Hi, we need our own humanoid for showrooms and exhibition halls: a full-size walking robot that greets guests, leads them round at their pace, gestures and hands things over. We'll sell it to firms that run visitor centres and rent out event staff. Plan on 150 a year. I'd like the build cost near €60,000 each, without a big tooling bill up front. Every customer wants its own colours, and that mustn't touch anything inside.

It works indoors on flat floors, among people. Guests should meet it at eye level, so 1.5 to 1.9 m tall, and no more than 80 kg because crews move it between halls. The tenders ask for 40 driven axes, hands included. It should carry 2 kg in each hand, at full stretch too, and walk at 1 m/s. Our chargers are 48 V. It has to run three hours on a charge, with an average draw of 230 W, and the attendant must be able to change the battery without taking the outside of the robot apart.

Two safety points. It has to notice people on every side, not only in front. And the attendant must be able to stop it from across the room without it simply dropping on a guest. When it's switched off it can hang on the hoists our sites already have. They lift with two slings from a spreader bar 300 mm wide, and the bar hangs 300 mm above the lifting points. How you build it, and who makes what, is up to you.

---

## What the brief loads

I budget 70 kg for the robot as modelled, 10 kg under the limit. With 2 kg in each hand that is 74 kg, or 726 N, and walking puts all of it on one leg.

The 40 axes split into six per leg, seven per arm, six per hand and two in the neck. A step of 0.5 m at 1 m/s swings the leg about 37° in 0.5 s, a mean of 74°/s. The leg drives give 355°/s or more, which leaves room for the faster parts of the stride.

## Where the leg's mass and torque go

| Choice | Taken | Rejected, and why |
|---|---|---|
| Hip roll and yaw axes | Both tilted 45° | Level and upright axes: one-legged standing puts 726 × 0.112 = 81 N m on roll alone, over its 57 N m rating. Tilted, each drive takes 81 × cos 45° = 57 |
| Knee drive | On the hip axis, with crank and link | At the knee: 2.5 kg of motor and gears 350 mm down adds 0.31 kg m² to every swing |
| Ankle | Two small drives in the shin, with rods to the heel | One pitch drive would need 121 N m alone, so a 93 mm drum in the shin instead of two of 66 mm |
| Holding when off | No brakes, hang on the hoist | Brakes on the leg axes add length, mass and cost, and the sites have hoists; that serves for parking, but not for a stop among guests |
| Frames | Milled from billet | Castings need patterns, and their bearing seats still need machining |

## Torque, axis by axis

Hip pitch and ankle pitch are checked with the whole weight at the toe of the sole.

| Axis | Needed, N m | Rated / peak, N m |
|---|---|---|
| Hip roll, yaw | 57 each | 57 / 160 (motor 2.4 × 25 = 60) |
| Hip pitch | 726 × 0.128 = 93, brief | 90 / 250 (4.3 × 22 = 95) |
| Knee, weight over the ankle | 726 × 0.110 = 80 | 90 / 250 |
| Ankle pitch | 726 × 0.166 = 121, brief | two drives, 46 / 130 |
| Ankle roll, weight at the sole's edge | 726 × 0.045 = 33 | 2 × 23 × 48/55 = 40 rated |
| Shoulder, arm level | load 11.6 + arm about 14.6 = 26 | 31 / 70 |
| Arm twist, elbow bent | 6.6 from the load, plus the forearm | 10 / 36 |
| Wrist pitch at 45° | 1.5 from the load | about 3.6 rated |

The arm's mass, 5.5 kg with its hand, is an estimate.

The 22 rotary drives share one build: frameless motor, hollow rotor hub, reducer with its own crossed roller bearing, and a driver board that reads both encoders. The cost aim decides this. The ankle uses the shoulder's motor and housing with another gearbox, so four housings cover all 22. The legs get planetary gears of 22 to 49:1 for speed. The arms get 100:1 strain wave gears, which are short and light.

## The knee at the ends of its travel

The knee drive's 42 mm crank moves the shin as a parallelogram. The shin's lever leans 22.5° forward, so the range of -5° to 140° stops 17.5° short of both dead points. There the effective arm is 42 × sin 17.5° = 12.6 mm, and peak torque puts 250 / 0.0126 = 19.8 kN into the link.

- **Link:** 10 mm steel plate. At its 15 mm neck, direct stress and bending from a 2.5 mm offset add up to 264 MPa. With that narrow width all along, it would buckle at 21 kN; it widens to 21 mm in the middle, which lifts that to about 27 kN.
- **Crank pin:** one piece with the crank. 19.8 kN at 5.5 mm from the crank's face gives 273 MPa in 16 mm steel that yields at 650 or more. The corner at its foot is still sharp in the model: it needs a fillet, and a fatigue sum with that notch.
- **Bearings:** two tapered rollers share the load, about 10 kN each against 27 kN static. A 10 mm axle ties the thigh's cheeks against their thrust, and shims under its caps set the play from outside.

Wedges on the cheeks stop the shin at both ends.

## Hands that hold, and don't pinch hard

Each finger has its own screw actuator, and a coupling link curls the tip. With the finger straight, the actuator's 70 N act on 4.5 mm. The tip is 72 mm out, but the link turns it as well, so it moves as if it were 142 mm out: 2.2 N. So the 2 kg hang in the closed hand, where the 70 N act on 6.1 mm: at the ends of their middle links, 36 mm out, four fingers hold 4 × 70 × 6.1 / 36 = 47 N against 20.

## What 150 robots a year allow

| Pieces | Material | Process, and what it asks |
|---|---|---|
| Leg, pelvis, arm and hand frames | 7075-T6 | Milled; rounded pocket corners |
| Torso frame, neck, head carrier | 6061-T6 | Milled |
| Drive housings and caps | 6061-T6 | Turned, milled, drilled |
| Knee crank, link, axle; ankle cross | 42CrMo4 | Milled or turned, running faces ground; link laser-cut |
| Body covers, shoes | PC-ABS | Moulded, painted; walls 2 to 2.5 mm, draft 0.6° |
| Drive lids | PBT-GF30 | Moulded; stands the drive's heat |
| Finger bases, middle links, tips | PA6-GF30 | Moulded; pin holes drilled |
| Visor, collar, ear lights | PC | Moulded |
| Knee covers, vents, hip pads, fan ducts, thumb bases | PA12 | Sintered; no tool |
| Soles | Rubber | Die-cut |

To save tools, the shoe, forearm shell, elbow cap and hip cap each serve both sides. Screw holes across the mould's pull are drilled afterwards, which saves slides. Motors, reducers, bearings, linear actuators, neck servos, computers, sensors and the battery are bought.

## Power and signals through turning joints

Outside cables would wrap round arms that twist ±170°. The leads therefore run through the drives, in PTFE liners of 7.6 mm bore that stand still inside the turning tubes. Each limb is one chain of 48 V and CAN. The ankle gearbox isn't hollow, so both ankle drives are fed from the knee's board, with a free loop at the knee.

The 864 Wh pack slides into the back onto blade contacts. Fuses are 40 A per leg and 15 A per arm. Above 56.5 V a 5.6 ohm resistor takes braking energy, 56.5² / 5.6 = 570 W in pulses.

The stop signal first tells the motion computer to crouch. After 1.5 s two switches in series cut the drives. Folding the knee from its standing 28° to 140° takes 0.32 s at full speed, but the hip sinks about 0.47 m. Started and braked evenly within 1.5 s, that asks 4 × 0.47 / 1.5² = 0.8 m/s², so from both feet the time is there.

## Building and servicing it

1. Build and zero each drive on the bench.
2. Join pelvis block and hip plate, then hang the hip drives.
3. Bolt the inner thigh on, hang the finished lower leg in it, and close it with the outer thigh. Fit axle, shims and caps, then the knee drive from outside, holding the link through the thigh's window.
4. Build torso, boards, computers and head.
5. Fit shoulders, torso covers and battery, then arms and hands.

A driver board comes out once its tail is unplugged from the next drive and drawn back, its lid, cap, liner and the screwed output encoder ring are off and the motor's leads are unsoldered.

## Check against the brief

| Target | Verdict |
|---|---|
| 1.5 to 1.9 m | Met: 1,690 mm standing, 1,713 with straight legs, which leaves 187 for raising the torso over the brakes |
| 80 kg | To be weighed: 70 kg is without brakes. They may add 5 kg, since at 75 kg, with both hands loaded, the weight at the toe takes 79 × 9.81 × 0.166 = 129 of the ankles' 130 N m peak. That leaves nothing for the bounce of a step, so how far the gait must keep the weight behind the toe has to be worked out |
| 40 driven axes | Met |
| 2 kg per hand at full stretch | To be tested: shoulder 26 of 31 N m on estimated masses; arm twist is closest to its rating, with 10 - 6.6 = 3.4 N m left for forearm and hand, whose masses must be worked out |
| 1 m/s | To be tested; joint speed suffices |
| 48 V | Rail met: the pack has 48 V, 54.6 V when full. Chargers open: I must ask the buyer whether theirs stop at 54.6 V, and they need blades that fit the pack's contacts |
| 230 W average | To be tested: the computers take up to 105 W of it, and holding the brakes off will take more |
| Three hours | To be tested: 864 / 230 = 3.76 h with a new pack, and 3.0 h once it is down to 80% of its capacity |
| Battery change | Met: two M5 screws, no cover removed; until it has brakes, the robot must hang on the hoist meanwhile |
| Customer colours | Met: only painted outer parts change |
| People on every side | To be tested: lidar and rear camera alone would leave a strip at least 0.2 m wide at each side, by estimate, and the lidar looks out 1.39 m up, where it can miss children and seated guests. So a fisheye camera in each ear watches its whole side, 1,578 mm up. With the head straight, its view clears the shoulder at 57° below level, and meets the head of a child 1 m tall from 86 + 578 / tan 57° = 461 mm off the robot's middle, 105 mm past the hanging hand. Closer in, the vision computer must remember a child that it saw coming; this, and the view past a raised arm and from a turned head, have to be tested |
| Stop without dropping | Missed: with the drives cut, the crouched robot can topple onto a guest; the crouch itself is still to be tested, and so is the wireless button's range across a full hall; a lost signal must stop the robot too |
| Hoist | Met: 368 N per eye at 75 kg, about 150 MPa in its 7 mm shank of class 10.9 |
| €60,000 | Not costed; served by the shared drive build, untooled frames and shared covers; drives and milled frames must be priced before release |
| No big tooling bill | Not costed, and at risk: 55 moulded shapes need tools, 34 of them left and right twins. Quotes must settle this before any tool is cut; twins too dear to mould can be sintered, at a higher price each |

Trade-offs I accept, except the first two:

- With the drives cut, nothing holds the joints, so the robot must be crouched or hanging. Spring-applied brakes on every leg drive must hold that crouch, and the torso must go up to make room for those at hip roll, whose drives end 5 mm below its base. Their torque, and a place for each round its drive's cable liner or encoder rod, have to be worked out. The brakes add length, mass and a steady draw, and a power failure in mid-step has to be tried on the hoist.
- Only the knees have hard stops. Hip roll, hip yaw, shoulder roll and thumb reach their ends only with neighbouring links moved aside. This stays open: switched off, an arm can be turned past its ±170° and wind up its leads, so those axes need stops.
- The peak of 35 A at knee and hip pitch nearly fills their 36 A boards, and is for seconds only.
- A pack of 700 Wh would last three hours only while it is new. To serve until it is down to 80% of its capacity, the pack must start at 230 × 3 / 0.8 = 863 Wh. It has 864, and is about 1 kg heavier and 18 mm deeper for it. At 75 kg the hip roll and yaw drives are past their rating on one leg: 79 × 9.81 × 0.112 × cos 45° = 61 N m each. Walking asks that of them for at most 60% of the time, which heats them like a steady 61 × √0.6 = 47. When the robot stands still on one leg, the motion computer sets the other foot down within 10 s.

The model below still lacks the brakes, the arms' stops and the crank pin's fillet. I won't release the robot without them.

design.py (build123d, millimetres) builds the pieces and their assembly, and ends with product, the parts list, where each made piece names the folder of its shop programs. Its other words: bodies: what moves as one, the first standing still; joins: how the copies of a body hold; joints: a tree, each at 0 in the pose drawn; stops: copies that meet at the end of a range; loops: pins that close a linkage; couples: gears, screws, belts and cables; cables: drawn only; order: each copy with the way it comes from, and how far; show: about six seconds of the product at work; yearly: how many are made in a year; spec: the ratings, loads, sizes and flows of such a product; drives: what moves each axis; tools: tool points with their payload; balances: it walks, flies, swims or balances; tolerances: datums, sizes and fits that matter, by piece. Part 1 of 6:

FILE: design.py
"""Full-size service humanoid with 40 driven axes.

Pieces are drawn with the robot's left toward +x and its back toward +y; STANCE turns the whole robot to face -x.
"""
import functools
import math
from bisect import bisect
from collections.abc import Callable
from dataclasses import dataclass, replace
from itertools import accumulate

from build123d import *


def polar(r, degrees, u=0, v=0):
    return u + r * math.cos(math.radians(degrees)), v + r * math.sin(math.radians(degrees))


def circle_of(d, count, start=0, u=0, v=0):
    return [polar(d / 2, start + k * 360 / count, u, v) for k in range(count)]


# ---------------------------------------------------------------- skeleton
HEIGHT = 1690
LEG_X, HIP_Y = 112, 30  # middle of a leg; hip pitch axis
THIGH, SHIN, ANKLE_Z = 350, 400, 66
THIGH_LEAN, SHIN_LEAN = 12, 16  # the standing pose: knee forward, ankle back
KNEE_BEND = THIGH_LEAN + SHIN_LEAN
HIP_TILT = 45  # of the yaw axis from upright, and of the roll axis from level
YAW_FACE, ROLL_CROSS, ROLL_FACE = 110, 152, 76  # along the yaw axis from the hip; along the roll axis from the yaw axis
SHOULDER_X, SHOULDER_Y, SHOULDER_Z = 177, -12, 1345
UPPER_ARM, FOREARM = 255, 260
ARM_BACK, ARM_OUT, ELBOW_BEND = 4, 15, 7  # the standing pose
NECK_Y, NECK_Z, NOD_Z = -12, 1440, 1530  # yaw axis, its output face, pitch axis
HIP_Z = ANKLE_Z + SHIN * math.cos(math.radians(SHIN_LEAN)) + THIGH * math.cos(math.radians(THIGH_LEAN))

# ---------------------------------------------------------------- skin: rows of (z, x0, x1, y0, y1, fullness in front, behind) in each link's frame
WALL, THIN_WALL, SEAM = 2.5, 2, 0.8  # of the covers
DRAFT, SHUT_OFF = 0.6, 3.2  # degrees: of moulded walls, and where steel shuts on steel
HEAD_ROWS = [(1478, -44, 44, -119, 18, 2.8, 2.6), (1503, -59, 59, -121, 44, 2.7, 2.4), (1540, -74, 74, -124, 66, 2.6, 2.3), (1580, -81, 81, -125, 77, 2.5, 2.2), (1604, -81, 81, -123, 78, 2.4, 2.2), (HEIGHT, -81, 81, -122, 78, 2.3, 2.2)]
TORSO_ROWS = [(912, -44, 44, -74, 30, 3, 3), (940, -70, 70, -90, 60, 3, 3), (1000, -108, 108, -102, 84, 2.7, 3.3), (1060, -126, 126, -113, 92, 2.7, 3.6), (1150, -135, 135, -123, 99, 2.9, 3.6), (1250, -138, 138, -125, 101, 3.1, 3.6), (1330, -140, 140, -121, 97, 3.3, 3.4), (1375, -138, 138, -112, 88, 3.3, 3.3), (1402, -128, 128, -92, 68, 3.3, 3.2), (1420, -103, 103, -64, 40, 3, 3)]
THIGH_ROWS = [(-389, -43, 43, -50, 37, 4.5, 5), (-335, -44, 45, -62, 38, 4, 5), (-280, -45, 50, -70, 41, 4.2, 4.5), (-200, -47, 58, -79, 44, 4.2, 4), (-120, -51, 67, -87, 59, 4.2, 4), (-60, -58, 79.5, -90, 81, 4.4, 4.2), (-10, -62, 80, -89, 89, 4.5, 4.5), (89, -62, 80, -89, 89, 4.5, 4.5)]
SHIN_ROWS = [(-362, -31, 31, -34, 33, 3.8, 4), (-320, -35, 35, -41, 40, 3.5, 3.8), (-240, -42, 42, -53, 51, 2.8, 3.6), (-150, -47, 47, -59, 53, 2.2, 3.6), (-80, -46, 46, -62, 51, 1.8, 3.2), (-20, -38, 38, -61, 44, 1.7, 2.5), (15, -28, 28, -55, 30, 1.9, 2.2), (42, -20, 20, -41, 20, 2.2, 2.2)]
SHOE_ROWS = [(0, -48, 48, -172, 100, 2.8, 3.6), (20, -47.3, 47.3, -171, 99.3, 2.8, 3.6), (32, -46, 46, -164, 98.7, 2.7, 3.5), (44, -44, 44, -140, 98, 2.6, 3.3), (56, -41, 41, -108, 97, 2.6, 3.1), (68, -37, 37, -76, 96, 2.6, 2.8), (84, -31, 31, -56, 94, 2.4, 2.4)]
BELLY_ROWS = [(906, -57, 57, -76, 32, 3.6, 3), (935, -80, 80, -90, 60, 3.6, 3), (965, -99, 99, -97, 76, 3.5, 3.2), (1000, -116, 116, -103, 84, 3.2, 3.3), *TORSO_ROWS[3:6]]
KEEL_ROWS = [(4, -36, 36, -57, 24, 3.6, 3.6), (40, -33, 33, -54, 21, 3.4, 3.4), (90, -28, 28, -48, 18, 3.2, 3.2), (132, -26, 26, -44, 17, 3, 3)]
HOOD_ROWS = [(1366, -64, 64, -110, 54, 5, 2), (1400, -63, 63, -109, 53, 4.6, 2), (1408, -62, 62, -103, 52, 4, 2), (1413, -60, 60, -82, 50, 2.8, 2), (1421, -54, 54, -68, 43, 2.2, 2), (NECK_Z - 1, -47, 47, -59, 35, 2, 2)]
CALF_ROWS = [(*row[:5], 2.6, row[6] + 0.8) for row in SHIN_ROWS]
SHOULDER_ROWS = [(-130, -43, 43, -46, 43, 2.5, 2.05), (-90, -43, 43, -49, 44, 2.75, 2.2), (-50, -47, 47, -54, 46, 3.2, 2.7), (-8, -49, 49, -57, 47, 3.6, 3.2), (49, -49, 49, -57, 47, 3.6, 3.2)]
ELBOW_ROWS = [(-290, -44, 44, -50, 44, 4.2, 2.8), (-235, -45, 45, -50, 44, 3.9, 2.6), (-180, -43, 43, -44, 42, 2.7, 2.1), (-131, -44, 43, -43, 43, 2.5, 2.05)]  # their front is the outer side
FOREARM_ROWS = [(-242, -16.5, 29.5, -29, 29, 3.5, 3.5), (-234, -18, 30.7, -31.2, 31.2, 3.4, 3.4), (-218, -20, 31.5, -32.5, 32.5, 3.4, 3.4), (-190, -25, 33.5, -34.3, 34.3, 2.95, 2.95), (-160, -31, 35.8, -36.3, 36.3, 2.55, 2.55), (-115, -38.5, 39.2, -39.2, 39.2, 2.2, 2.2), (-90, -40.5, 40.5, -40.5, 40.5, 2.12, 2.12), (-46, -45.5, 43, -42.5, 42.5, 2.2, 2.2)]
HAND_ROWS = [(-106, -16.5, 16.5, -40.5, 40.5, 3.4, 3.4), (-85, -17, 17, -40.5, 40.5, 3.3, 3.3), (-50, -17, 17, -36.5, 34, 3.2, 3.2), (-14, -16.5, 16.5, -34.5, 28, 3.2, 3.2)]
FINGER_TIP_ROWS = [(-36, -4.5, 5.5, -6, 6, 2.5, 2.5), (-20, -6, 6.6, -6.6, 6.6, 2.9, 2.9), (-9.2, -6.8, 7.4, -7, 7, 3.4, 3.4)]
THUMB_ROWS = [(11, -13, 15.5, -11, 11, 4.2, 4.2), (24, -16, 18, -13.5, 13.5, 3, 3), (40, -17, 20, -14.5, 14.5, 2.6, 2.6), (54, -8.5, 19.5, -13, 13, 2.4, 2.4), (63, 0, 16.5, -9, 9, 2.2, 2.2), (66, 5, 13, -4, 4, 2, 2)]

# ---------------------------------------------------------------- standard sizes and fits
CLEAR = {2: 2.4, 2.5: 2.9, 3: 3.4, 4: 4.5, 5: 5.5, 6: 6.6}  # ISO 273 medium
PITCH = {2: 0.4, 2.5: 0.45, 3: 0.5, 4: 0.7, 5: 0.8, 6: 1, 8: 1.25}
CAP_HEAD = {2: 3.8, 2.5: 4.5, 3: 5.5, 4: 7, 5: 8.5, 6: 10}  # ISO 4762
KEY = {2: 1.5, 2.5: 2, 3: 2.5, 4: 3, 5: 4, 6: 5}
SUNK_HEAD = 2.24  # ISO 10642 head, times the thread
BEARINGS = {6803: (17, 19.9, 26, 5), 6001: (12, 17.1, 28, 8)}  # bore, inner ring, outside, width
KNEE_BEARING = (20, 42, 15, 12)  # tapered roller bearing 32004 X: bore, outside, width, width of the cup
CAGE_ROOM = (25, 35)  # between these diameters its cage stands out past the cup's back face, and wants 2 of room
SLIP, BOND, TIGHT, RING_TIGHT, LEAD_IN = 0.04, 0.05, 0.03, 0.016, 0.3


# ---------------------------------------------------------------- rotary drives
BATTERY_CORE, LEG_CORE, ARM_CORE = 5.6, 3.3, 1.8  # fine-stranded single cores in FEP: 10, 4 and 1.25 mm2


@dataclass(frozen=True)
class Feed:
    """48 V comes to a driver board by a keyed plug that lies along y, and goes on to the next drive by a soldered tail. Spots are those on the plus side."""
    wide: float
    high: float
    along: tuple  # the socket's back, its mouth, the plug's end
    pin: tuple  # x, y, hole
    tail: tuple  # x, y, hole
    bus: tuple  # x, y and turn of a CAN socket
    core: float
    room: float  # under the lid, from the board
    lead: tuple  # the tail's height over the board, and the radius on which it bends into the liner


POWERPOLE = Feed(15.8, 7.9, (19, 43.6, 60.2), (3.95, 17.6, 2.4), (14.3, 30, 3), (21.5, 23, 90), LEG_CORE, 9.7, (8, 10))
MICRO_FIT = Feed(9.7, 5.6, (15.3, 25.3, 33), (1.5, 18.5, 1.4), (6.5, 18.5, 1.6), (*polar(19, 52), 52), ARM_CORE, 9.3, (7, 7))


def both_poles(x, y, *_):
    return [(x, y), (-x, y)]


@dataclass(frozen=True)
class Drive:
    """A joint drive about z. Its mounting face is z = 0, and its output looks toward +z."""
    size: str
    motor: str
    stator: float  # outside diameter
    stack: float
    ends: float  # height of the end windings
    gap: float  # diameter of the air gap
    rotor_bore: float
    rim: float  # bare rim of the stack
    sunk: float  # mounting face to windings
    drum: float
    flange: float
    flange_t: float
    lip: float  # thickness of the housing's flange
    bolts: tuple  # thread, circle, count
    nose: float
    face: float  # height of the output face
    gear_case: tuple  # diameter, depth
    output: float
    taps: tuple  # thread, circle of six
    pins: tuple  # diameter, circle of the two drive pins
    pilot: float
    cap: float
    board: float
    grams: tuple  # stator, rotor, the reducer's case and its output
    gearing: str
    reducer: str
    ratio: int
    rating: tuple  # N m rated, N m peak, degrees a second
    gear_front: float = -4.5  # where the gears end and the output bearing begins
    hollow: bool = True
    nosed: bool = True  # its lid reaches over the plug

    stack_top = property(lambda d: -d.sunk - d.ends)
    stack_foot = property(lambda d: d.stack_top - d.stack)
    wall = property(lambda d: d.stack_foot - 8)
    back = property(lambda d: d.wall - 5.5)
    board_top = property(lambda d: d.back - BOARD_T)
    end = property(lambda d: d.back + 1 - CAP_H)
    tube_end = property(lambda d: d.board_top - READ_GAP - RING_T)  # the cable tube passes the board
    large = property(lambda d: d.board > 50)
    small_screw = property(lambda d: 2.5 if d.large else 2)
    cap_bore = property(lambda d: d.cap - (12 if d.large else 9))
    feed = property(lambda d: POWERPOLE if d.large else MICRO_FIT)
    tongue = property(lambda d: d.cap / 2 - 1)  # how far the large board reaches under its socket
    lid_ear = property(lambda d: 3 if d.large else 1.2)  # under the heads of the cap's screws
    lead_r = property(lambda d: 34.5 if d.large else 19.5)  # where the motor's leads pass the back wall and the board
    motor_wire = property(lambda d: 2.6 if d.large else 1.6)  # over FEP: 2.5 and 1 mm2
    lead_hole = property(lambda d: 2.4 if d.large else 1.6)
    lead_way = property(lambda d: 6.5 if d.large else 4.2)  # wide enough to clear the lead's pad
    phase_spots = property(lambda d: [polar(d.lead_r, a) for a in PHASE_ANGLES])
    pin_spots = property(lambda d: [polar(d.pins[1] / 2, a) for a in PIN_ANGLES])
    flange_spots = property(lambda d: circle_of(d.bolts[1], d.bolts[2], 22.5 if d.bolts[2] == 8 else 0))
    output_spots = property(lambda d: circle_of(d.taps[1], 6))
    cap_spots = property(lambda d: circle_of((d.cap + d.cap_bore) / 2, 4, 45))
    board_spots = property(lambda d: circle_of(d.board - (7 if d.large else 5.5), 2))


LEG_DRIVE = Drive("Leg", "frameless torque motor 135 x 16, bore 94, 4.3 N m, 48 V, with thermistor", 135, 16, 5.5, 108, 94, 2.8, 7, 143, 163, 6, 3.5, (5, 153, 8), 110, 8, (88, 24), 82, (6, 64), (8, 64), 36, 93, 78, (700, 250, 1050, 500),
                  "Leg", "planetary reducer 110, hollow, 22 to 1, 100 N m, 300 N m peak, with crossed roller output bearing and lip seal", 22, (90, 250, 355))
HIP_DRIVE = Drive("Hip", "frameless torque motor 85 x 23, bore 51, 2.4 N m, 48 V, with thermistor", 85, 23, 5.5, 63, 51, 2.2, 19, 93, 114, 8, 4.5, (5, 104, 8), 88, 9, (82, 18), 72, (6, 60), (6, 60), 36, 93, 78, (460, 190, 710, 430),
                  "Hip", "planetary reducer 88, hollow, 25 to 1, 65 N m, 180 N m peak, with crossed roller output bearing and lip seal", 25, (57, 160, 380))
ARM_DRIVE = Drive("Arm", "frameless torque motor 60 x 10, bore 33, 0.5 N m, 48 V, with thermistor", 60, 10, 4.5, 43, 33, 1.8, 20.5, 66, 81, 7, 3.5, (3, 73.5, 6), 62, 7, (58, 19.5), 46, (4, 34), (5, 34), 20, 66, 46, (135, 55, 325, 145),
                  "Arm", "strain wave reducer, light hollow unit 17, high torque, 100 to 1, 31 N m, with crossed roller output bearing and lip seal", -100, (31, 70, 200))
# The ankle's gears are 19 long: two stages of 7 to 1, suns 9 and rings 54 across. Only a thin rod for the encoder passes through them.
ANKLE_DRIVE = replace(ARM_DRIVE, gearing="Ankle", reducer="planetary reducer 62, two stages, 49 to 1, 25 N m, 75 N m peak, with crossed roller output bearing and lip seal", ratio=49, rating=(23, 65, 480),
                      face=11, gear_front=-0.5, hollow=False, pins=(5, 26), pilot=14, grams=(135, 55, 460, 190))
TWIST_DRIVE = Drive("Twist", "frameless torque motor 50 x 8, bore 26, 0.25 N m, 48 V, with thermistor", 50, 8, 4, 35, 26, 1.6, 17.5, 56, 70, 6, 3, (3, 63.5, 6), 52, 7, (48, 16.5), 38, (3, 28), (4, 28), 16, 56, 46, (80, 30, 225, 100),
                    "Twist", "strain wave reducer, light hollow unit 14, high torque, 100 to 1, 10 N m, with crossed roller output bearing and lip seal", -100, (10, 36, 240), nosed=False)
CABLE_BORE, CABLE_TUBE, ENCODER_ROD, INPUT_BORE, INPUT_D = 8.5, 10.5, 4, 11, 15
INPUT_KEY = (4, 9, 5)  # width, reach, length; its ends are square, so that all its length bears
PIN_ANGLES, PIN_H, INDEX_PIN, INDEX_H, PIN_PLAY = (210, 330), 5, 3, 4, 0.03  # a link, and a drive on its seat, each fit one way only
# Each encoder ring has two tracks of 32 and 31 pole pairs. Poles 1.28 wide lose nine tenths of their field in each millimetre,
# so a sensor 0.4 from its own ring and 3.8 from the other gets less than a thousandth from that one.
RING_D, RING_T, RING_TRACKS, READ_GAP, RING_PITCH = 29.5, 1.6, (13.04, 9.44), 1.3, 0.5
MOTOR_RING_SEAT, MOTOR_RING_L, OUTPUT_RING_SEAT, SPANNER_HOLES = 13, 3.5, 10, circle_of(14.4, 2)  # both rings screw on, by fine threads
CABLE_BUSH = {"Hip": 9.5, "Arm": 5.5, "Twist": 3.5}  # lengths
CAN_PAIR, COMPUTER_CABLE, HEAD_CABLE, THIN_CABLE, WIRE = 1.6, 4.5, 3.5, 3, 1
PILOT_H, CAP_H, CAP_FLOOR, BOARD_T, BOARD_BORE, SEAL_CORD = 2.5, 7.5, 1.2, 1.6, 13.4, 1
CAP_OVER, CAP_MOUTH, LID_T, NOSE_WALL = CAP_H - 1 - BOARD_T, 14, 1.2, 2.2  # the cap's face over the board, and its middle hole; the lid's roof, and its end behind the plug
CAP_WINDOW, LID_RING = (19, 51, 4), (16, 20.6)  # of the small caps: its middle radius, the angle of its end, half its width; inside and outside
LINER_BORE, LINER_T, LINER_FLANGE, LINER_FLARE = 7.6, 0.3, 18, 3
OUTPUT_RING_L, RING_THREAD_L = RING_T + READ_GAP + BOARD_T, MOTOR_RING_L + 1.3
ANKLE_TAIL, LATCH = (12.5, 21, 2.4), (3, 22.8, 0.6)  # x, y and hole of the knee board's fused outlet; the small plug's latch: width, where it catches, how deep
BUS_SOCKET = (5.8, 4.3, 9)  # JST GH, two poles: across, along the radius, high with its plug
PHASE_ANGLES, THERMISTOR_ANGLE = (215, 270, 325), 24

# ---------------------------------------------------------------- legs
PITCH_FACE, KNEE_FACE = -12, 12.5  # output faces of the two drives at the top of the thigh
YAW_CLOCK = 45  # the yaw drive's plug looks so far inward, past the foot of its bracket
THIGH_HALF, THIGH_ROOM, HIP_DISC_T = 28, 24.5, 6.5
KNEE_BOSS, CUP_MOUTH, KNEE_CHEEK, KNEE_RIB, KNEE_RIB_TOP = 49, 22.5, 36.5, 32, -226  # the boss of a bearing: across, inner and outer face; the ribs that carry it
THIGH_BOLTS, THIGH_DOWELS = [(-61, -92), (-59, -252), (37, -98), (22, -256)], [(-60, -170), (25, -190)]
KNEE_CRANK, KNEE_LEVER, KNEE_PIN, KNEE_STUB = 42, 22.5, 16, 20  # crank radius; the lever's angle from the shin's line
KNEE_RANGE, KNEE_HUB, KNEE_EYE, STOP_GAP = (-5, 140), 19, 13, 14  # from stop to stop; the shin's radii round the knee and round its pin; the cables' way between the stops
LINK_T, CRANK_T, LINK_PLAY, KNEE_PIN_L = 10, 7, 0.5, 35
CONE_FACE, STUB_FOOT, STUB_L, STUB_BORE = CUP_MOUTH + KNEE_BEARING[3] - KNEE_BEARING[2], 7, 27.5, 12
KNEE_AXLE, KNEE_SHIM, KNEE_CAP_T = (10, 66), (37, 47, 0.5), 2  # across and long; DIN 988: bore, outside, thickness
KNEE_CAP_FACE, KNEE_COVER_POSTS = KNEE_CHEEK + KNEE_SHIM[2] + KNEE_CAP_T, [(21, -321)]
SHIN_HALF, SHIN_ROOM, SHIN_R, KNEE_SLOT, ANKLE_FORK = 24, 18, 44, LINK_T / 2 + LINK_PLAY, 14
SHIN_BOLTS, SHIN_DOWELS = [(-14, -41), (-33, -187), (28, -187), (0, -345)], [(0, -90), (0, -284)]
SHIN_CABLE = (-19, -187)
LONG_ROD, SHORT_ROD, ROD_D, ROD_X, ANKLE_CRANK = 258, 168, 8, 48, 55
ROD_END, ROD_THREAD, BALL_W = 32, 12, 16
ANKLE_JOURNAL = BEARINGS[6001][0] + 0.01  # k6 for bearing 6001
ANKLE_LID_T, ANKLE_LID_SCREWS = 1.5, [(-12, 15), (12, 15), (0, 27)]  # from the ankle's axis
SOLE_T, FOOT_T, ANKLE_BASE, CROSS_FLAT, ROLL_PIN, HEEL_D, HEEL_EYE = 5, 8, 9, 15.9, 10, 16, 13
ROLL_PIN_L, DRAW_THREAD, ANKLE_FRONT = 55, (6, 10), -28  # ISO 8735: thread and its depth; the front face of the ankle block
FOOT_BOLTS = [(x, y) for x in (-19, 19) for y in (-22, 40)]
THIGH_POSTS, THIGH_INNER_POSTS = {(16, -118): 35, (4, -212): 25}, {(10, -130): 15, (4, -226): 15}  # under a moulded cover: each spot with the length of its standoff
HIP_CAP_POSTS = [(-57, 0), (57, 0)]  # the screws end inside the housing's wall
CALF_POSTS, CALF_SIDE_POSTS = [(x, -168) for x in (-12, 12)], {(11, -338): 5}
SHIN_POSTS, SHOE_POSTS, HEEL_Y = {(-22, -92): 15, (-18, -290): 10}, [(-14, -148), (14, -148)], 97
SOLE_HOLES = {10: FOOT_BOLTS, 7: SHOE_POSTS}
SOLE_SIDE = [(25, -166, 22), (45, -90, 90), (36, -10, 200), (42, 55, 120), (32, HEEL_Y - 1, 22)]  # from toe to heel, with each corner's radius

# ---------------------------------------------------------------- torso and head
FRAME_X, FRAME_Y, SIDE_T, DECK_T = 101, 60, 6, 10
BASE_Z, TOP_Z = 1050, 1386
PELVIS_HALF, HIP_PLATE_BACK, HIP_PLATE_R = 42, 14, HIP_DRIVE.flange / 2 + 1
KEEL_POSTS = [(-32.5, -11.5), (32.5, -11.5)]
PELVIS_POSTS, PELVIS_COVER = [(-104, 4), (104, 4)], (9, -48, 128)  # in the hip plate's frame: the cover's rim, its crown, and the reach of its crotch
PELVIS_BOLTS = [(x, y) for x in (-30, 30) for y in (-40, 0, 40)]
BASE_BOLTS = [(x, y) for x in (-30, 30) for y in (-36, 46)]
PELVIS_DOWELS, BASE_DOWELS = [(-30, -20), (30, 20)], [(-32, -18), (32, 28)]
BASE_EDGE, TOP_EDGE, PANEL_EDGE = (-36, 0, 36), (-46, 24), (1145, 1280)
PANEL_Z0, PANEL_Z1 = 1132, 1296
COMPUTER = (160, 42, 136)
COMPUTER_Z = 1216
COMPUTER_BOLTS = [(x, COMPUTER_Z + z) for x in (-70, 70) for z in (-56, 56)]
POWER_BOARD, POWER_LIFT = (130, 84), 8
POWER_BOLTS = [(x, y) for x in (-60, 60) for y in (-37, 37)]
FAN, FAN_T, FAN_Y, FAN_Z = 50, 20, -20, 1202
FAN_BOLTS = [(u, v) for u in (-20, 20) for v in (-20, 20)]
BATTERY, BATTERY_Z = (164, 96, 196), 1144
BLADES, BLADE, BLADE_Z = (-10, -6, -2, 2, 6, 10), (1, 9, 10), 1156  # two each for plus and minus, two for the pack's data; thick, long, high
RESISTOR_AT, RESISTOR_BOLTS, RESISTOR_L, RESISTOR_AXIS = (0, 1132), [(-10.7, -19.85), (10.7, 19.85)], 72.5, 7.5  # the 50 W aluminium housing: its pattern, its length over the lugs, their height
EYE_X, EYE_Y = 82, -12
SERVO_D, SERVO_L, SERVO_FLANGE, SERVO_PILOT = 44, 44, 60, 10
SERVO_BOLTS, SERVO_TAPS = circle_of(52, 4, 45), circle_of(20, 4, 45)
YOKE_X, YOKE_T, FACE_Y, CHIN_Z = 30, 6, -101, 1478.6
NECK_D, NECK_POST, NECK_STRUT_T, NECK_STRUT_BOLTS = 94, (39, 8), 8, [(0, -25), (0, -17)]  # the turntable; a post's inner face and half depth
NECK_SLOTS = (30, 9, 20, (135, 225))  # for the cables: radius, width, half angle, middles

# ---------------------------------------------------------------- arms and hands
CHEEK, CHEEK_T = 27, 8  # output face of shoulder roll and elbow drives from the arm's middle
CUP_TOP, TWIST_FACE = 50, 118
PUSH_X, PUSH_Y, PUSH_TOP, PUSH_BALL_W = 18, 19, 132, 8  # the wrist's push rods
WRIST_CUBE, WRIST_PIN, YAW_PIN, YAW_PIN_L, WRIST_LUG, FORK_LUG, WRIST_FORK, HAND_FACE = 14, 5, 8, 25.5, 6.5, 7.5, 13, 20
FLANGED_BUSHES, BUSH_FLANGE = {4: (7, 4, 10), 5: (7, 5, 11), 8: (10, 5.5, 15)}, 1  # for each bore: outside, length, flange
WRIST_GAP = WRIST_CUBE / 2 + BUSH_FLANGE + 0.1
HAND_PLATE, HAND_TANG, HAND_BOLTS = (-12, -9), (8, 12.5, 10), [(-8, -25.5), (8, -25.5)]  # the frame's faces; the tang's thickness, half width and length
SPINE_POSTS = {-160: -17, -206: -8}  # each height with the spine's edge there
KNUCKLE_Z, FINGERS = -108, {"index": (-27, -6), "middle": (-9, -2), "ring": (9, 2), "little": (27, 6)}  # y and splay
PROXIMAL, FINGER_W, FINGER_SLOT, FINGER_PIN = 36, 16, 10.6, 2
CURL, TIP_CURL, FINGER_RANGE = 45, 50, (5, 85)
FINGER_LEVER, FINGER_ROD_X, DRIVE_LINK = 7, 6.7, (8, 4.4, 2.5)  # from the knuckle; the link's length, width and thickness
ANCHOR, TIP_PIN = (-7, -3), (6, -33.5)  # pins of the coupling link, in the proximal link's frame
FINGER_LINK_T, FINGER_LINK_W, FINGER_LINK_HOLE = 2, 5, FINGER_PIN + 0.1
THUMB_X, THUMB_Y, THUMB_Z, THUMB_SWING = -4, -24, -45, 20  # the swing axis, on the lower of the frame's two lugs
THUMB_HUB, THUMB_LUG, THUMB_JOURNALS, THUMB_SQUARE = 15, 5, (5, 4), 4.2  # between the lugs; their thickness; the shaft in the lower and the upper one, and across its flats
THUMB_SERVO, THUMB_SERVO_BOLTS, THUMB_EAR = (10, 12, 22), [(-14.5, -55), (-14.5, -67)], 1.5
THUMB_KNUCKLE, THUMB_LEAN = (59, -19, -37), 45  # beside the swing axis, so that the thumb closes past the palm
HAND_SHELL_POSTS, HAND_CABLE, CONTROLLER_AT = [(4, -37), (15.5, -37)], (-3, 17), (4, -66)

SHOULDER_POSTS = {(-49, -14): 10, (-41, -14): 10}
YOKE_POSTS, LINK_POSTS, LINK_POST_X, LINK_HALF = (-64, -83), (56, 84, 108), -3, 25
CHEEK_POSTS = [(-14, -34), (14, -34)]

# ---------------------------------------------------------------- covers
POST_D, WELL_D, GLUE_LINE, WELT_Z, WELT_T, BOSS_RUN = 10, 6.4, 0.1, 21, 1.4, 30
STANDOFF, COVER_HOLE = (5.5, 6, 7), 4  # M3: across flats, length of the stud, depth of the thread; a moulded cover floats 0.5 each way on its screws
THIGH_PULL, SHIN_SEAM_Y = -50, -10  # the way the thigh cover leaves its mould; where shin and calf cover meet
ASLANT, THIGH_GATE = Rot(0, 0, -90 - THIGH_PULL), (14, -111)  # the thigh's covers are drawn as they lie in the mould
CRANK_NOTCH = (-19, 12, -246, -194)  # across the pull, and its heights: room for the upper ankle crank when the robot kneels
LIGHT_WIRES = [(-24, 1275), (118, 1342), (-118, 1342)]
CHEST_POSTS, BACK_POSTS = {(FAN_Y, FAN_Z - 33): 25}, {(40, 1165): 20}
CHEST_TOP_POSTS, BACK_TOP_POSTS = ({(s * 78, y): 20 for s in (1, -1)} for y in (SHOULDER_Y - 26, SHOULDER_Y + 26))
BELLY_POSTS, WAIST_POSTS = {(-39, 1075): 15, (-37, 1112): 20}, {(46, 1072): 10, (44, 1105): 15}
COLLAR_POSTS = [(-48, 26), (48, 26)]
PARTING_Y, COLLAR_Z, LID_Z, ARM_HOLE = SHOULDER_Y, 1381, 1420, 108
VISOR_Z, VISOR_GATE, EAR, EAR_FLANGE, EAR_LAMP = 1485, 6, (-46, 1578, 42, 50), 1.6, (44, 60)  # the ear light's middle and half axes; the ring of its LEDs
EAR_CAMERA = (70, 24, 12, 13, 16)  # its face from the head's middle; its body across and deep; its lens across, and how far that stands out of the face
HEAD_SEAM = [(-88, 1400), (-38.5, 1503), (-29, 1540), (-24, 1580), (-22, 1620), (-22, 1760)]  # along the head's widest line
SHOULDER_SEAMS, ELBOW_SEAM, SEAM_STEP = (-21, 34), 26, 0.4  # the drums' seams are steps, which leave the mould
BELLY_SHIELD, SHIELD_RISE = [(42, 920, 12), (84, 985, 50), (90, 1054, 12)], 3
CUFF_Z, FOREARM_PAD_T, HAND_BACK_T, KNUCKLE_BAND = -92, 4.5, 2, (-104, -76, 3.5)  # the band: its ends and its thickness
UPPER_ARM_SEAM_Y, ELBOW_SEAM_X, CAMERA_PANEL = 8, -9, (50, 18, 0.8)  # the panel's half width, half height and rise


# ---------------------------------------------------------------- sketches and features
CUT, KEEP = Mode.SUBTRACT, Mode.INTERSECT
X, Y, Z = Vector(1, 0, 0), Vector(0, 1, 0), Vector(0, 0, 1)


def disc(d, u=0, v=0):
    return Face(Wire.make_circle(d / 2, Plane((u, v, 0))))


def belt(*wheels):
    """The sketch inside tangents and arcs run anticlockwise round circles (u, v, r); a negative r is a hollow, 0 a sharp corner."""
    runs = []
    for (u, v, r), (p, q, s) in zip(wheels, wheels[1:] + wheels[:1]):
        slope = (s - r) / math.hypot(p - u, q - v)
        heading = math.atan2(q - v, p - u) - math.asin(slope if abs(slope) < 1 - 1e-12 else math.copysign(1, slope))
        out = Vector(math.sin(heading), -math.cos(heading))
        runs.append((Vector(u, v) + out * r, Vector(p, q) + out * s, heading))
    edges = []
    for (u, v, r), (_, arrive, before), (leave, end, after) in zip(wheels, runs[-1:] + runs, runs):
        if (leave - arrive).length > 1e-6:
            half = before + ((after - before) % math.tau - (math.tau if r < 0 else 0)) / 2
            edges.append(Edge.make_three_point_arc(arrive, (u + r * math.sin(half), v - r * math.cos(half)), leave))
        if (end - leave).length > 1e-6:
            edges.append(Edge.make_line(leave, end))
    return Face(Wire(edges))


def outline(*corners, r=0):
    """A polygon through corners (u, v) or (u, v, radius)."""
    if sum(a[0] * b[1] - a[1] * b[0] for a, b in zip(corners, corners[1:] + corners[:1])) < 0:
        corners = corners[::-1]
    wheels = []
    for a, b, c in zip(corners[-1:] + corners, corners, corners[1:] + corners[:1]):
        here, radius = Vector(*b[:2]), b[2] if len(b) > 2 else r
        back, on = (Vector(*a[:2]) - here).normalized(), (Vector(*c[:2]) - here).normalized()
        turn = on.cross(back).Z
        centre = here + (back + on) * (radius / abs(turn))
        wheels.append((centre.X, centre.Y, math.copysign(radius, turn)))
    return belt(*wheels)


def rect(u0, u1, v0, v1, r=0):
    return outline((u0, v0), (u1, v0), (u1, v1), (u0, v1), r=r)


def slot(a, b, width):
    return belt((*a, width / 2), (*b, width / 2))


def prism(axis, a, b, sketch):
    """A sketch swept from a to b along X (drawn in y, z), Y (in x, z) or Z (in x, y)."""
    plane = Plane.YZ if axis.X else Plane.XZ if axis.Y else Plane.XY
    return Solid.extrude(sketch.moved(Pos(axis * a) * plane.location), axis * (b - a))


def drafted(axis, a, b, sketch, angle=DRAFT):
    """A prism that has the sketch's size at a, and narrows toward b."""
    bar = prism(axis, a, b, sketch)
    return bar.draft([side for side in bar.faces() if abs(side.normal_at().dot(axis)) < 0.5], Plane(axis * a, z_dir=axis * (b - a)), angle)


def both_ways(axis, a, parting, b, sketch):
    return drafted(axis, parting, a, sketch) + drafted(axis, parting, b, sketch)


def pad(axis, a, b, *sketches):
    add([prism(axis, a, b, s) for s in sketches])


def pocket(axis, a, b, *sketches):
    add([prism(axis, a, b, s) for s in sketches], mode=CUT)


def trim(axis, sketch, reach=2000):
    add(prism(axis, -reach, reach, sketch), mode=KEEP)


def holes(axis, a, b, d, spots):
    pocket(axis, a, b, *(disc(d, *spot) for spot in spots))


def turned(*corners, mode=Mode.ADD, axis=Axis.Z):
    """Revolves corners (r, h) or (r, h, chamfer) about the axis."""
    points = []
    for a, b, c in zip(corners[-1:] + corners, corners, corners[1:] + corners[:1]):
        here = Vector(*b[:2])
        points += [here + (Vector(*n[:2]) - here).normalized() * b[2] for n in (a, c)] if len(b) > 2 else [here]
    across = Plane(axis.position, z_dir=axis.direction).x_dir
    revolve(Face(Wire.make_polygon([axis.position + across * p.X + axis.direction * p.Y for p in points])), axis, mode=mode)


def sleeve(bore, d, z0, z1):
    with BuildPart() as ring:
        turned((bore / 2, z0), (d / 2, z0), (d / 2, z1), (bore / 2, z1))
    return ring.part


def other_hand(piece):
    with BuildPart() as mirrored:
        add(piece)
        mirror(about=Plane.YZ, mode=Mode.REPLACE)
    return mirrored.part


# ---------------------------------------------------------------- lofted skins
def section(z, x0, x1, y0, y1, front, back, draft=0, widest=None, count=28):
    """The closed outline at height z. Fullness: 2 an ellipse, 3 full, 6 nearly square."""
    points, middle = [], (y0 + y1) / 2 if widest is None else widest
    for k in range(count):
        c, s = polar(1, 90 + (k + 1.5) * 360 / count)
        n, reach = (front, middle - y0) if s < 0 else (back, y1 - middle)
        r = (abs(c) ** n + abs(s) ** n) ** (-1 / n)
        points.append(((x0 + x1 + (x1 - x0) * r * c * (1 - draft * abs(r * s))) / 2, middle + reach * r * s, z))
    return Wire([Edge.make_spline(points, periodic=True, parameters=list(range(count + 1)))])


def rounded(row, depth, in_x, in_y):
    """Rows that close an end over depth: x and y shrink as on a circle, each by its share."""
    z, x0, x1, y0, y1, *n = row
    x, y, out = (x0 + x1) / 2, (y0 + y1) / 2, []
    for f in (0.1, 0.2, 0.35, 0.5, 0.65, 0.78, 0.88, 0.95, 0.99, 1):
        g, h = 1 - (1 - f) * in_x, 1 - (1 - f) * in_y
        out.append((z + depth * (1 - math.sqrt(1 - f * f)), x + (x0 - x) * g, x + (x1 - x) * g, y + (y0 - y) * h, y + (y1 - y) * h, *n))
    return out


def even(rows, step):
    """Rows at even steps, on curves that pass through the given ones and never overshoot them."""
    steps = [math.hypot(b[0] - a[0], max(abs(v - u) for u, v in zip(a[1:5], b[1:5]))) for a, b in zip(rows, rows[1:])]
    rates = [[(v - u) / h for u, v in zip(a, b)] for a, b, h in zip(rows, rows[1:], steps)]
    slopes = [rates[0], *([2 * p * q / (p + q) if p * q > 0 else 0 for p, q in zip(a, b)] for a, b in zip(rates, rates[1:])), rates[-1]]
    run, out = [0, *accumulate(steps)], []
    count = min(max(round(run[-1] / step), 12), 36)
    for i in range(count):
        s = i * run[-1] / (count - 1)
        k = min(bisect(run, s), len(steps)) - 1
        t, h = (s - run[k]) / steps[k], steps[k]
        out.append([(1 + 2 * t) * (1 - t) ** 2 * a + t * (1 - t) ** 2 * h * p + t * t * (3 - 2 * t) * b + t * t * (t - 1) * h * q for a, b, p, q in zip(rows[k], rows[k + 1], slopes[k], slopes[k + 1])])
    return out


@dataclass(frozen=True, eq=False)
class Skin:
    """A smooth body along z. bottom, top: (depth, share in x, in y) rounds that end; without it the end is open."""
    rows: list
    bottom: tuple = None
    top: tuple = None
    draft: float = 0
    widest: float = None  # its y, where the mould parts off the middle
    turn: float = 0  # about z
    step: float = 16  # between its sections
    squat: bool = False  # it narrows steeply upward, so that its room lies lower as well as further in

    @functools.cache
    def body(self, wall=0):
        """The solid that lies wall under the outer face; a room runs past an open end."""
        rows, last = self.rows, len(self.rows) - 1
        if self.squat:
            rows = [(z - 0.85 * wall, *(v + 0.85 * wall * s for v, s in zip(row, (1, -1, 1, -1, 0, 0)))) for z, *row in rows]
            return Solid.make_loft([section(*row, self.draft, self.widest) for row in even(rows, self.step)])
        near = [(rows[max(k - 1, 0)], rows[min(k + 1, last)]) for k in range(last + 1)]
        rows = [(r[0], *(r[i] + wall * math.hypot(1, (b[i] - a[i]) / (b[0] - a[0])) * (1 if i % 2 else -1) for i in range(1, 5)), *r[5:]) for r, (a, b) in zip(rows, near)]
        for way, end in ((1, self.bottom), (-1, self.top)):
            first, *rest = rows[::way]
            first = (first[0] + way * (wall if end else -wall / 10), *first[1:])
            rows = ((rounded(first, way * (end[0] - wall), *end[1:]) if end else [first]) + rest)[::way]
        return Solid.make_loft([section(*row, self.draft, self.widest).rotate(Axis.Z, self.turn) for row in even(rows, self.step)])


HEAD_SKIN = Skin(HEAD_ROWS, top=(80, 1, 1))
TORSO_SKIN = Skin(TORSO_ROWS, draft=0.035)
THIGH_SKIN = Skin(THIGH_ROWS, bottom=(38, 0, 1), top=(89, 0.03, 1))
SHIN_SKIN = Skin(SHIN_ROWS)
SHOE_SKIN = Skin(SHOE_ROWS, widest=-10, step=6, squat=True)
BELLY_SKIN = Skin(BELLY_ROWS, draft=0.035)
KEEL_SKIN = Skin(KEEL_ROWS, top=(22, 1, 0.8), step=6)
HOOD_SKIN = Skin(HOOD_ROWS, widest=NECK_Y, step=4, squat=True)
CALF_SKIN = Skin(CALF_ROWS, draft=0.05, widest=SHIN_SEAM_Y - 3)
SHOULDER_SKIN = Skin(SHOULDER_ROWS, top=(49, 1, 0.45), draft=0.03, widest=UPPER_ARM_SEAM_Y)
ELBOW_SKIN = Skin(ELBOW_ROWS, draft=0.03, widest=-ELBOW_SEAM_X, turn=90)
FOREARM_SKIN = Skin(FOREARM_ROWS)
HAND_SKIN = Skin(HAND_ROWS, top=(10, 1, 0.35), step=4)
FINGER_TIP_SKIN = Skin(FINGER_TIP_ROWS, bottom=(6, 1, 1), step=1.5)
THUMB_SKIN = Skin(THUMB_ROWS, step=4)

# ---------------------------------------------------------------- frames of the left limbs in the standing pose
AT_HIP = Pos(LEG_X, HIP_Y, HIP_Z)
AT_YAW = AT_HIP * Rot(-HIP_TILT, 0, 0)  # z up the yaw axis; the roll drive lies toward -y
AT_THIGH = AT_HIP * Rot(-THIGH_LEAN, 0, 0)
AT_SHOULDER = Pos(SHOULDER_X, SHOULDER_Y, SHOULDER_Z) * Rot(ARM_BACK, 0, 0)
AT_ARM = AT_SHOULDER * Rot(0, -ARM_OUT, 0)
AT_FOREARM = AT_ARM * Pos(0, 0, -UPPER_ARM) * Rot(-ELBOW_BEND, 0, 0)


def sided(place, s):
    """The place itself on the left (s = 1), and its mirror image on the right (s = -1)."""
    p = Plane(place)
    flip = lambda v: Vector(s * v.X, v.Y, v.Z)
    return Plane(flip(p.origin), x_dir=flip(p.x_dir) * s, z_dir=flip(p.z_dir)).location


# ---------------------------------------------------------------- standard parts
def hexagon(flats):
    return outline(*circle_of(flats / math.cos(math.pi / 6), 6))


def cap_screw(m, length):
    with BuildPart() as screw:
        turned((0, -length), (m / 2, -length), (m / 2, 0), (CAP_HEAD[m] / 2, 0), (CAP_HEAD[m] / 2, m), (0, m))
        pocket(Z, 0.45 * m, m, hexagon(KEY[m]))
    return screw.part


def sunk_screw(m, length):
    with BuildPart() as screw:
        turned((0, -length), (m / 2, -length), (m / 2, (1 - SUNK_HEAD) * m / 2), (SUNK_HEAD * m / 2, 0), (0, 0))
        pocket(Z, -0.44 * m, 0, hexagon(KEY[m] * 0.8))
    return screw.part


def button_screw(length):
    with BuildPart() as screw:
        revolve(Plane.XZ * outline((0, -length), (1.5, -length), (1.5, 0), (2.85, 0), (2.85, 0.3), (1.9, 1.65, 2), (0, 1.65)), Axis.Z)
        pocket(Z, 0.6, 1.65, hexagon(2))
    return screw.part


def make_cover_screw():
    return button_screw(8)


def standoff(length):
    flats, stud, depth = STANDOFF
    with BuildPart() as pillar:
        pad(Z, 0, length, hexagon(flats))
        pad(Z, -stud, 0, disc(3))
        holes(Z, max(length - depth, 1), length, 3, [(0, 0)])
    return pillar.part


def tapping_screw(d, length):
    with BuildPart() as screw:
        turned((0, -length), (0.1 * d, -length), (d / 2, 0.8 * d - length), (d / 2, 0), (0.95 * d, 0), (0.95 * d, 0.83 * d, 0.3 * d), (0, 0.83 * d))
        pocket(Z, 0.4 * d, d, rect(-d / 2, d / 2, -d / 10, d / 10) + rect(-d / 10, d / 10, -d / 2, d / 2))
    return screw.part


def dowel(d, length):
    with BuildPart() as pin:
        turned((0, 0), (d / 2, 0, min(d / 10, 0.5)), (d / 2, length, min(d / 10, 0.5)), (0, length))
    return pin.part


def flanged_bush(bore):
    """From the face of its lug."""
    outside, length, flange = FLANGED_BUSHES[bore]
    with BuildPart() as bush:
        turned((bore / 2 + 0.02, BUSH_FLANGE - length), (outside / 2, BUSH_FLANGE - length), (outside / 2, 0), (flange / 2, 0), (flange / 2, BUSH_FLANGE), (bore / 2 + 0.02, BUSH_FLANGE))
    return bush.part


def inner_ring(number):
    bore, ring, _, width = BEARINGS[number]
    return sleeve(bore, ring, 0, width)


def outer_ring(number):
    _, ring, outside, width = BEARINGS[number]
    return sleeve(ring + 0.1, outside, 0, width)


def countersinks(axis, face, way, m, spots):
    """Seats for ISO 10642 heads in a face that looks along way * axis."""
    for u, v in spots:
        at = Vector(face, u, v) if axis.X else Vector(u, v, face)
        top = SUNK_HEAD * m / 2
        turned((0, 0), (top, 0), (CLEAR[m] / 2, CLEAR[m] / 2 - top), (CLEAR[m] / 2, -2 * m), (0, -2 * m), mode=CUT, axis=Axis(at, axis * way))


def tapped(m, spots, z0, z1):
    return [{"male": False, "d": m, "pitch": PITCH[m], "from": [*spot, z0], "to": [*spot, z1]} for spot in spots]


# ---------------------------------------------------------------- pieces of a rotary drive
def housing_profile(d):
    bore, seat, recess = (d.stator + BOND) / 2, (BEARINGS[6803][2] - RING_TIGHT) / 2, d.board / 2 - 6
    front, shoulder, pilot = -d.flange_t, d.stator / 2 - d.rim + 0.6, d.cap_bore / 2 - 0.1
    return [(bore, front, LEAD_IN), (d.flange / 2, front, LEAD_IN), (d.flange / 2, front - d.lip, LEAD_IN), (d.drum / 2, front - d.lip), (d.drum / 2, d.back + 1, 3 if d.drum > d.cap else LEAD_IN),
            (pilot, d.back + 1), (pilot, d.back, LEAD_IN), (recess, d.back), (recess, d.wall - 2), (seat - 1, d.wall - 2), (seat - 1, d.wall - 1), (seat, d.wall - 1), (seat, d.wall + 2.8, LEAD_IN),
            (shoulder, d.wall + 2.8), (shoulder, d.stack_foot), (bore, d.stack_foot)]


def board_room(d):
    """Under the board, which lies on a narrow rim and on the two lands of its screws."""
    r, corner = d.board / 2 - 1.2, 4.5
    u = d.board_spots[0][0] - d.small_screw - corner
    v = math.sqrt((r - corner) ** 2 - u * u)
    return belt((u, v, corner), (0, 0, r), (-u, v, corner), (-u, -v, corner), (0, 0, r), (u, -v, corner))


def drive_housing(d):
    with BuildPart() as housing:
        turned(*housing_profile(d))
        pocket(Z, d.back, d.wall - 2, board_room(d))
        if d.large:
            pocket(Z, d.wall, d.wall + 2.8, disc(d.stator - 2 * d.rim + 1.2) - disc(31))
        if d.drum > d.cap:
            holes(Z, d.back, d.wall, 3, HIP_CAP_POSTS)
        holes(Z, -d.flange_t, -d.flange_t - d.lip, CLEAR[d.bolts[0]], d.flange_spots)
        index_hole(d, Z, -d.flange_t, -d.flange_t - d.lip)
        holes(Z, d.back, d.wall + (3.5 if d.drum == d.cap else 0), d.small_screw, d.cap_spots)
        holes(Z, d.back, d.wall + 3, d.small_screw, d.board_spots)
        holes(Z, d.back, d.wall + 3, d.lead_way, d.phase_spots + [polar(d.lead_r, THERMISTOR_ANGLE)])
    return housing.part


def hub_mouth(d):
    return d.wall + 11.5 if d.large else d.stack_top + 2


def hub_profile(d):
    seat, journal, front = (d.rotor_bore - BOND) / 2, BEARINGS[6803][0] / 2 + 0.005, d.stack_top + 2
    socket, ring, rear = (INPUT_D + SLIP) / 2, MOTOR_RING_SEAT / 2, d.back + READ_GAP + RING_T
    dish = [(seat - 2.5, front), (seat - 2.5, hub_mouth(d))] if d.large else []
    thread_end = rear + RING_THREAD_L
    return [(INPUT_BORE / 2, thread_end + 0.45), (ring - RING_PITCH / 2, thread_end), (ring, thread_end), (ring, rear), (journal, rear, LEAD_IN), (journal, d.wall + 4), (9.7, d.wall + 4), (9.7, d.wall + 5), (seat + 1.5, d.wall + 5),
            (seat + 1.5, d.wall + 6), (seat, d.wall + 6), (seat, front, 0.5), *dish, (socket, hub_mouth(d), LEAD_IN), (socket, d.wall + 5), (INPUT_BORE / 2, d.wall + 5)]


def rotor_hub(d):
    width, reach, length = INPUT_KEY
    with BuildPart() as hub:
        turned(*hub_profile(d))
        pocket(Z, hub_mouth(d) - length - 0.5, hub_mouth(d), slot((0, 0), (0, reach), width + SLIP))
    return hub.part


def cap_profile(d):
    return [(d.cap_bore / 2, CAP_H, LEAD_IN), (d.cap / 2, CAP_H), (d.cap / 2, 0, LEAD_IN), (CAP_MOUTH / 2, 0, 0.4), (CAP_MOUTH / 2, CAP_FLOOR), (d.cap_bore / 2, CAP_FLOOR)]


def window_arc(wider=0):
    r, end, half = CAP_WINDOW
    return (*polar(r, end), half + wider), (0, 0, r + half + wider), (*polar(r, 180 - end), half + wider)


def drive_cap(d):
    """A window for the board's sockets and tail, and a notch in the rim for the plug. Where the socket itself overhangs, the notch goes right through."""
    half, overhangs = d.feed.wide / 2 + 0.3, d.feed.along[1] > d.cap_bore / 2
    window = belt((23, 18, 3), (*polar(35.5, 50), 3), (0, 0, 38.5), (*polar(35.5, 130), 3), (-23, 18, 3)) if d.large else belt(*window_arc(), (0, 0, CAP_WINDOW[2] - CAP_WINDOW[0]))
    with BuildPart() as cap:
        turned(*cap_profile(d))
        holes(Z, 0, CAP_H, CLEAR[d.small_screw], d.cap_spots)
        pocket(Z, 0, CAP_FLOOR, window)
        pocket(Z, 0, CAP_H if overhangs else CAP_OVER + 0.1, rect(-half, half, 20, d.cap))
    return cap.part


def tail_point(d, along):
    """On the straight way of the plus core from the cable tube toward its solder hole."""
    start = Vector(d.feed.core / 2, -1.2)
    return tuple(start + (Vector(d.feed.tail[:2]) - start).normalized() * along)[:2]


def lid_hood(d, less=0):
    return disc(d.cap - 2 * less) if d.large else belt((0, 0, LID_RING[1] / 2 - less), *window_arc(1 - less))


def lid_outside(d):
    """From the cap's face."""
    (back, _, end), top, half = d.feed.along, d.feed.room - CAP_OVER + LID_T, d.feed.wide / 2 + 1.6
    with BuildPart() as lid:
        add(drafted(Z, 0, top, lid_hood(d), SHUT_OFF))
        chamfer(lid.edges().group_by(Axis.Z)[-1], 0.5)
        if not d.large:
            pad(Z, 0, d.lid_ear, belt(*((*spot, 2.4) for spot in d.cap_spots)))
        if d.nosed:
            snout = rect(-half, half, back, end + NOSE_WALL, 1.5)
            add([drafted(Z, 0, top, snout, SHUT_OFF), drafted(Z, 0, -CAP_OVER, snout) - drafted(Z, 0, -CAP_OVER, disc(d.cap + 0.6), -DRAFT)])
        if d.large:
            add([prism(Z, d.lid_ear, top, slot((x, y), (2 * x, 2 * y), CAP_HEAD[d.small_screw] + 0.4)) for x, y in d.cap_spots], mode=CUT)
    return lid.part

def drive_lid(d):
    """It shuts the cap's openings; its middle ring holds the liner down, and grips the leads in three slots.

    The nose locks the plug in its socket, and grips the leads behind it.
    """
    feed, (back, _, end), (bore, ring) = d.feed, d.feed.along, LID_RING
    room, half, leads = feed.room - CAP_OVER, feed.wide / 2 + 0.15, feed.pin[0] + feed.core / 2
    core_out = lambda roof, *sketches: add([drafted(Z, roof, -CAP_OVER - 1, sketch, -DRAFT) for sketch in sketches], mode=CUT)
    bosses = [disc(CAP_HEAD[d.small_screw] + 3.6, *spot) for spot in d.cap_spots] if d.large else rect(-20, 20, -20, 6)
    with BuildPart() as lid:
        add(lid_outside(d))
        core_out(room, (lid_hood(d, 1.5) - disc(ring) - bosses).face(), disc(bore), rect(-half, half, back, end + 0.15), rect(-CAN_PAIR, CAN_PAIR, back, end + 4))
        core_out((feed.high + feed.core) / 2 - CAP_OVER, rect(-leads, leads, back, end + 4))
        core_out(room, slot((0, 0), (0, 12), CAN_PAIR), *(slot(a, b, feed.core) for a, b in zip(both_poles(*tail_point(d, 4)), both_poles(*tail_point(d, 13)))))
        pocket(Z, 0, LINER_T, disc(LINER_FLANGE + 0.2))
        holes(Z, 0, d.lid_ear, CLEAR[d.small_screw], d.cap_spots)
    return lid.part


def make_hip_drive_lid():
    """Four beads run round a ribbed middle."""
    top, rise, field = HIP_DRIVE.feed.room - CAP_OVER + LID_T, 0.5, 56
    with BuildPart() as lid:
        add(drive_lid(HIP_DRIVE))
        pad(Z, top, top + rise, *(disc(d + 3) - disc(d) for d in range(field, 78, 7)))
        pad(Z, top, top + rise, *(rect(-field, field, y - 0.75, y + 0.75) & disc(field + 1) for y in range(-24, 25, 4)))
    return lid.part


def make_knee_drive_lid():
    """The knee is fed through its tube: those cores leave by two ports and turn back to the plug. Two more ports let the ankles' leads out."""
    d = LEG_DRIVE
    with BuildPart() as lid:
        add(drive_lid(d))
        add([drafted(Z, d.feed.room - CAP_OVER, -1, slot(a, b, LEG_CORE), -DRAFT) for a, b in zip(both_poles(*tail_point(d, 40)), both_poles(*tail_point(d, 50)))], mode=CUT)
        pocket(Z, 0, ARM_CORE, *(slot((x, 40), (x, 48), 2 * ARM_CORE) for x, _ in both_poles(*ANKLE_TAIL)))
    return lid.part


def cable_liner(d, past):
    """It stands still in the turning cable tube, and ends so far past the output face. The leads bend over its flared mouth."""
    bore, crest, flare = LINER_BORE / 2, d.end - LINER_T, LINER_FLARE
    with BuildPart() as liner:
        revolve(Plane.XZ * outline((bore, d.face + past), (bore, crest, flare), (LINER_FLANGE / 2, crest), (LINER_FLANGE / 2, d.end), (bore + LINER_T, d.end, flare - LINER_T), (bore + LINER_T, d.face + past)), Axis.Z)
    return liner.part


def stator(d):
    inner, outer = d.gap / 2 + 1.3, d.stator / 2 - d.rim
    with BuildPart() as ring:
        turned((d.gap / 2, d.stack_foot), (inner, d.stack_foot), (inner, d.stack_foot - d.ends), (outer, d.stack_foot - d.ends), (outer, d.stack_foot), (d.stator / 2, d.stack_foot),
               (d.stator / 2, d.stack_top), (outer, d.stack_top), (outer, -d.sunk), (inner, -d.sunk), (inner, d.stack_top), (d.gap / 2, d.stack_top))
    return ring.part


def rotor(d):
    return sleeve(d.rotor_bore, d.gap - 1.2, d.stack_foot - 2, d.stack_top + 2)


def seal_bore(d):
    return d.stator + 3


def drive_seal(d):
    with BuildPart() as ring:
        revolve(Plane.XZ * outline(*(polar(SEAL_CORD / 2, a, (seal_bore(d) + SEAL_CORD) / 2, 0) for a in range(0, 360, 30))), Axis.Z)
    return ring.part


def reducer_case(d):
    """Ring gear and outer race, with the spigot and the O-ring groove for the housing, and a pin that clocks housing and seat."""
    index_pin = dowel(INDEX_PIN, d.lip + d.flange_t + INDEX_H)
    rear, groove, spigot, race = -d.flange_t, seal_bore(d) / 2 - 0.2, d.stator / 2, d.output / 2 + 0.04
    case, depth = d.gear_case[0] / 2, -d.gear_case[1]
    step = [(spigot - 1.5, rear - 2.5), (spigot - 1.5, rear), (case, rear)] if spigot - case > 3 else [(case, rear - 2.5)]
    with BuildPart() as ring:
        turned((race, d.face - 1), (d.nose / 2, d.face - 1, 0.5), (d.nose / 2, 0), (d.flange / 2, 0), (d.flange / 2, rear), (groove + 1.4, rear), (groove + 1.4, rear + 0.75), (groove, rear + 0.75), (groove, rear),
               (spigot, rear), (spigot, rear - 2.5), *step, (case, depth), (INPUT_D / 2 + 0.04, depth), (INPUT_D / 2 + 0.04, d.gear_front), (race, d.gear_front))
        holes(Z, rear, 0, CLEAR[d.bolts[0]], d.flange_spots)
        with Locations((0, d.bolts[1] / 2, rear - d.lip - (INDEX_H if d is TWIST_DRIVE else 0))):
            add(index_pin)
    return ring.part


def reducer_output(d):
    """Carrier and inner race, with two drive pins, and the tube or rod that brings the output's angle back to the board."""
    seat, tube, floor, drive_pin = OUTPUT_RING_SEAT / 2, CABLE_TUBE / 2, d.gear_front + 0.1, dowel(d.pins[0], 2 * PIN_H)
    stem = [(tube, floor)] if d.hollow else [(tube, d.wall + 4), (ENCODER_ROD / 2, d.wall + 4), (ENCODER_ROD / 2, floor)]
    bore = [(CABLE_BORE / 2, d.face + PILOT_H, 2), (CABLE_BORE / 2, d.tube_end, LEAD_IN)] if d.hollow else [(0, d.face + PILOT_H), (0, d.tube_end)]
    with BuildPart() as flange:
        turned((seat, d.tube_end, LEAD_IN), (seat, d.back), (tube, d.back), *stem, (d.output / 2, floor), (d.output / 2, d.face), (d.pilot / 2, d.face), (d.pilot / 2, d.face + PILOT_H, 0.5), *bore)
        holes(Z, d.face - 10.5, d.face, d.taps[0], d.output_spots)
        with Locations(*((*spot, d.face - PIN_H) for spot in d.pin_spots)):
            add(drive_pin)
    return flange.part


def reducer_input(d):
    width, reach, length = INPUT_KEY
    bore, top = (INPUT_BORE if d.hollow else ENCODER_ROD + 0.5) / 2, hub_mouth(d)
    with BuildPart() as shaft:
        turned((bore, d.wall + 5), (INPUT_D / 2, d.wall + 5, LEAD_IN), (INPUT_D / 2, d.gear_front), (bore, d.gear_front))
        pad(Y, INPUT_BORE / 2 + 1, reach, rect(-width / 2, width / 2, top - length, top))
    return shaft.part


def driver_board(d):
    """The large one has a tongue that carries its socket and shuts the cap's notch under it."""
    with BuildPart() as board:
        with BuildSketch():
            Circle(d.board / 2)
            if d.large:
                Rectangle(d.feed.wide, d.tongue, align=(Align.CENTER, Align.MIN))
            Circle(BOARD_BORE / 2, mode=CUT)
            with Locations(*d.board_spots):
                Circle(d.small_screw / 2 + 0.1, mode=CUT)
            with Locations(*d.phase_spots):
                Circle(d.lead_hole / 2, mode=CUT)
            for x, y, hole in (d.feed.pin, d.feed.tail, *[ANKLE_TAIL] * d.large):
                with Locations(*both_poles(x, y)):
                    Circle(hole / 2, mode=CUT)
        extrude(amount=BOARD_T)
    return board.part


def make_large_drive_connector():
    """Two pairs of Powerpole 15/45 housings. The plug's crimp contacts, 4 across, pass the liner beside a core, and then snap into their housings."""
    (back, _, end), half = POWERPOLE.along, POWERPOLE.wide / 2
    with BuildPart() as connector:
        pad(Y, back, end, outline((-half, 0), (half, 0), (half, POWERPOLE.high, 0.5), (-half, POWERPOLE.high, 0.5)))
        pad(Z, 0, POWERPOLE.high / 2, *(rect(x - 1.5, x + 1.5, y - 1.4, back) for x, y in both_poles(*POWERPOLE.pin)))
    return connector.part


def plug_nose(play=0):
    """Its two chamfers key it."""
    half, low, high = 3.2 + play, 1 - play, MICRO_FIT.high - 1 + play
    return outline(*mirrored_corners((half - 1, low), (half, low + 1), (half, high)))


def make_small_drive_socket():
    (back, mouth, _), half, high, (width, catch, deep) = MICRO_FIT.along, MICRO_FIT.wide / 2, MICRO_FIT.high, LATCH
    with BuildPart() as socket:
        pad(Z, 0, high, rect(-half, half, back, mouth))
        pad(X, -width / 2, width / 2, outline((catch, high), (mouth, high), (catch, high + deep + 0.3)))
        pocket(Y, mouth - 6.5, mouth, plug_nose(0.05))
    return socket.part


def make_small_drive_plug():
    """Its crimp contacts pass the liner, and then snap into the housing."""
    (_, mouth, end), high, (width, catch, deep) = MICRO_FIT.along, MICRO_FIT.high, LATCH
    body, barb, arm = high - 0.5, high + 0.3, high + deep + 0.4
    with BuildPart() as plug:
        pad(Y, mouth - 6.3, mouth, plug_nose())
        pad(Y, mouth, end, rect(-3.5, 3.5, 0.5, body))
        pad(X, -width / 2, width / 2, outline((end - 2, body), (end - 1, body), (end - 1, arm + 0.9), (catch - 1.8, arm + 0.9), (catch - 1.8, arm), (catch - 0.05, barb), (catch - 0.05, arm), (end - 2, arm)))
    return plug.part


def make_bus_socket():
    """Keyed and latched; its plug passes the cable tube."""
    return keyed_block(*BUS_SOCKET)


def keyed_block(w, d, h):
    key = d / 4
    with BuildPart() as socket:
        pad(Z, 0, h, outline((-w / 2, -d / 2), (w / 2, -d / 2), (w / 2, d / 2 - key), (w / 2 - key, d / 2), (key - w / 2, d / 2), (-w / 2, d / 2 - key)))
    return socket.part
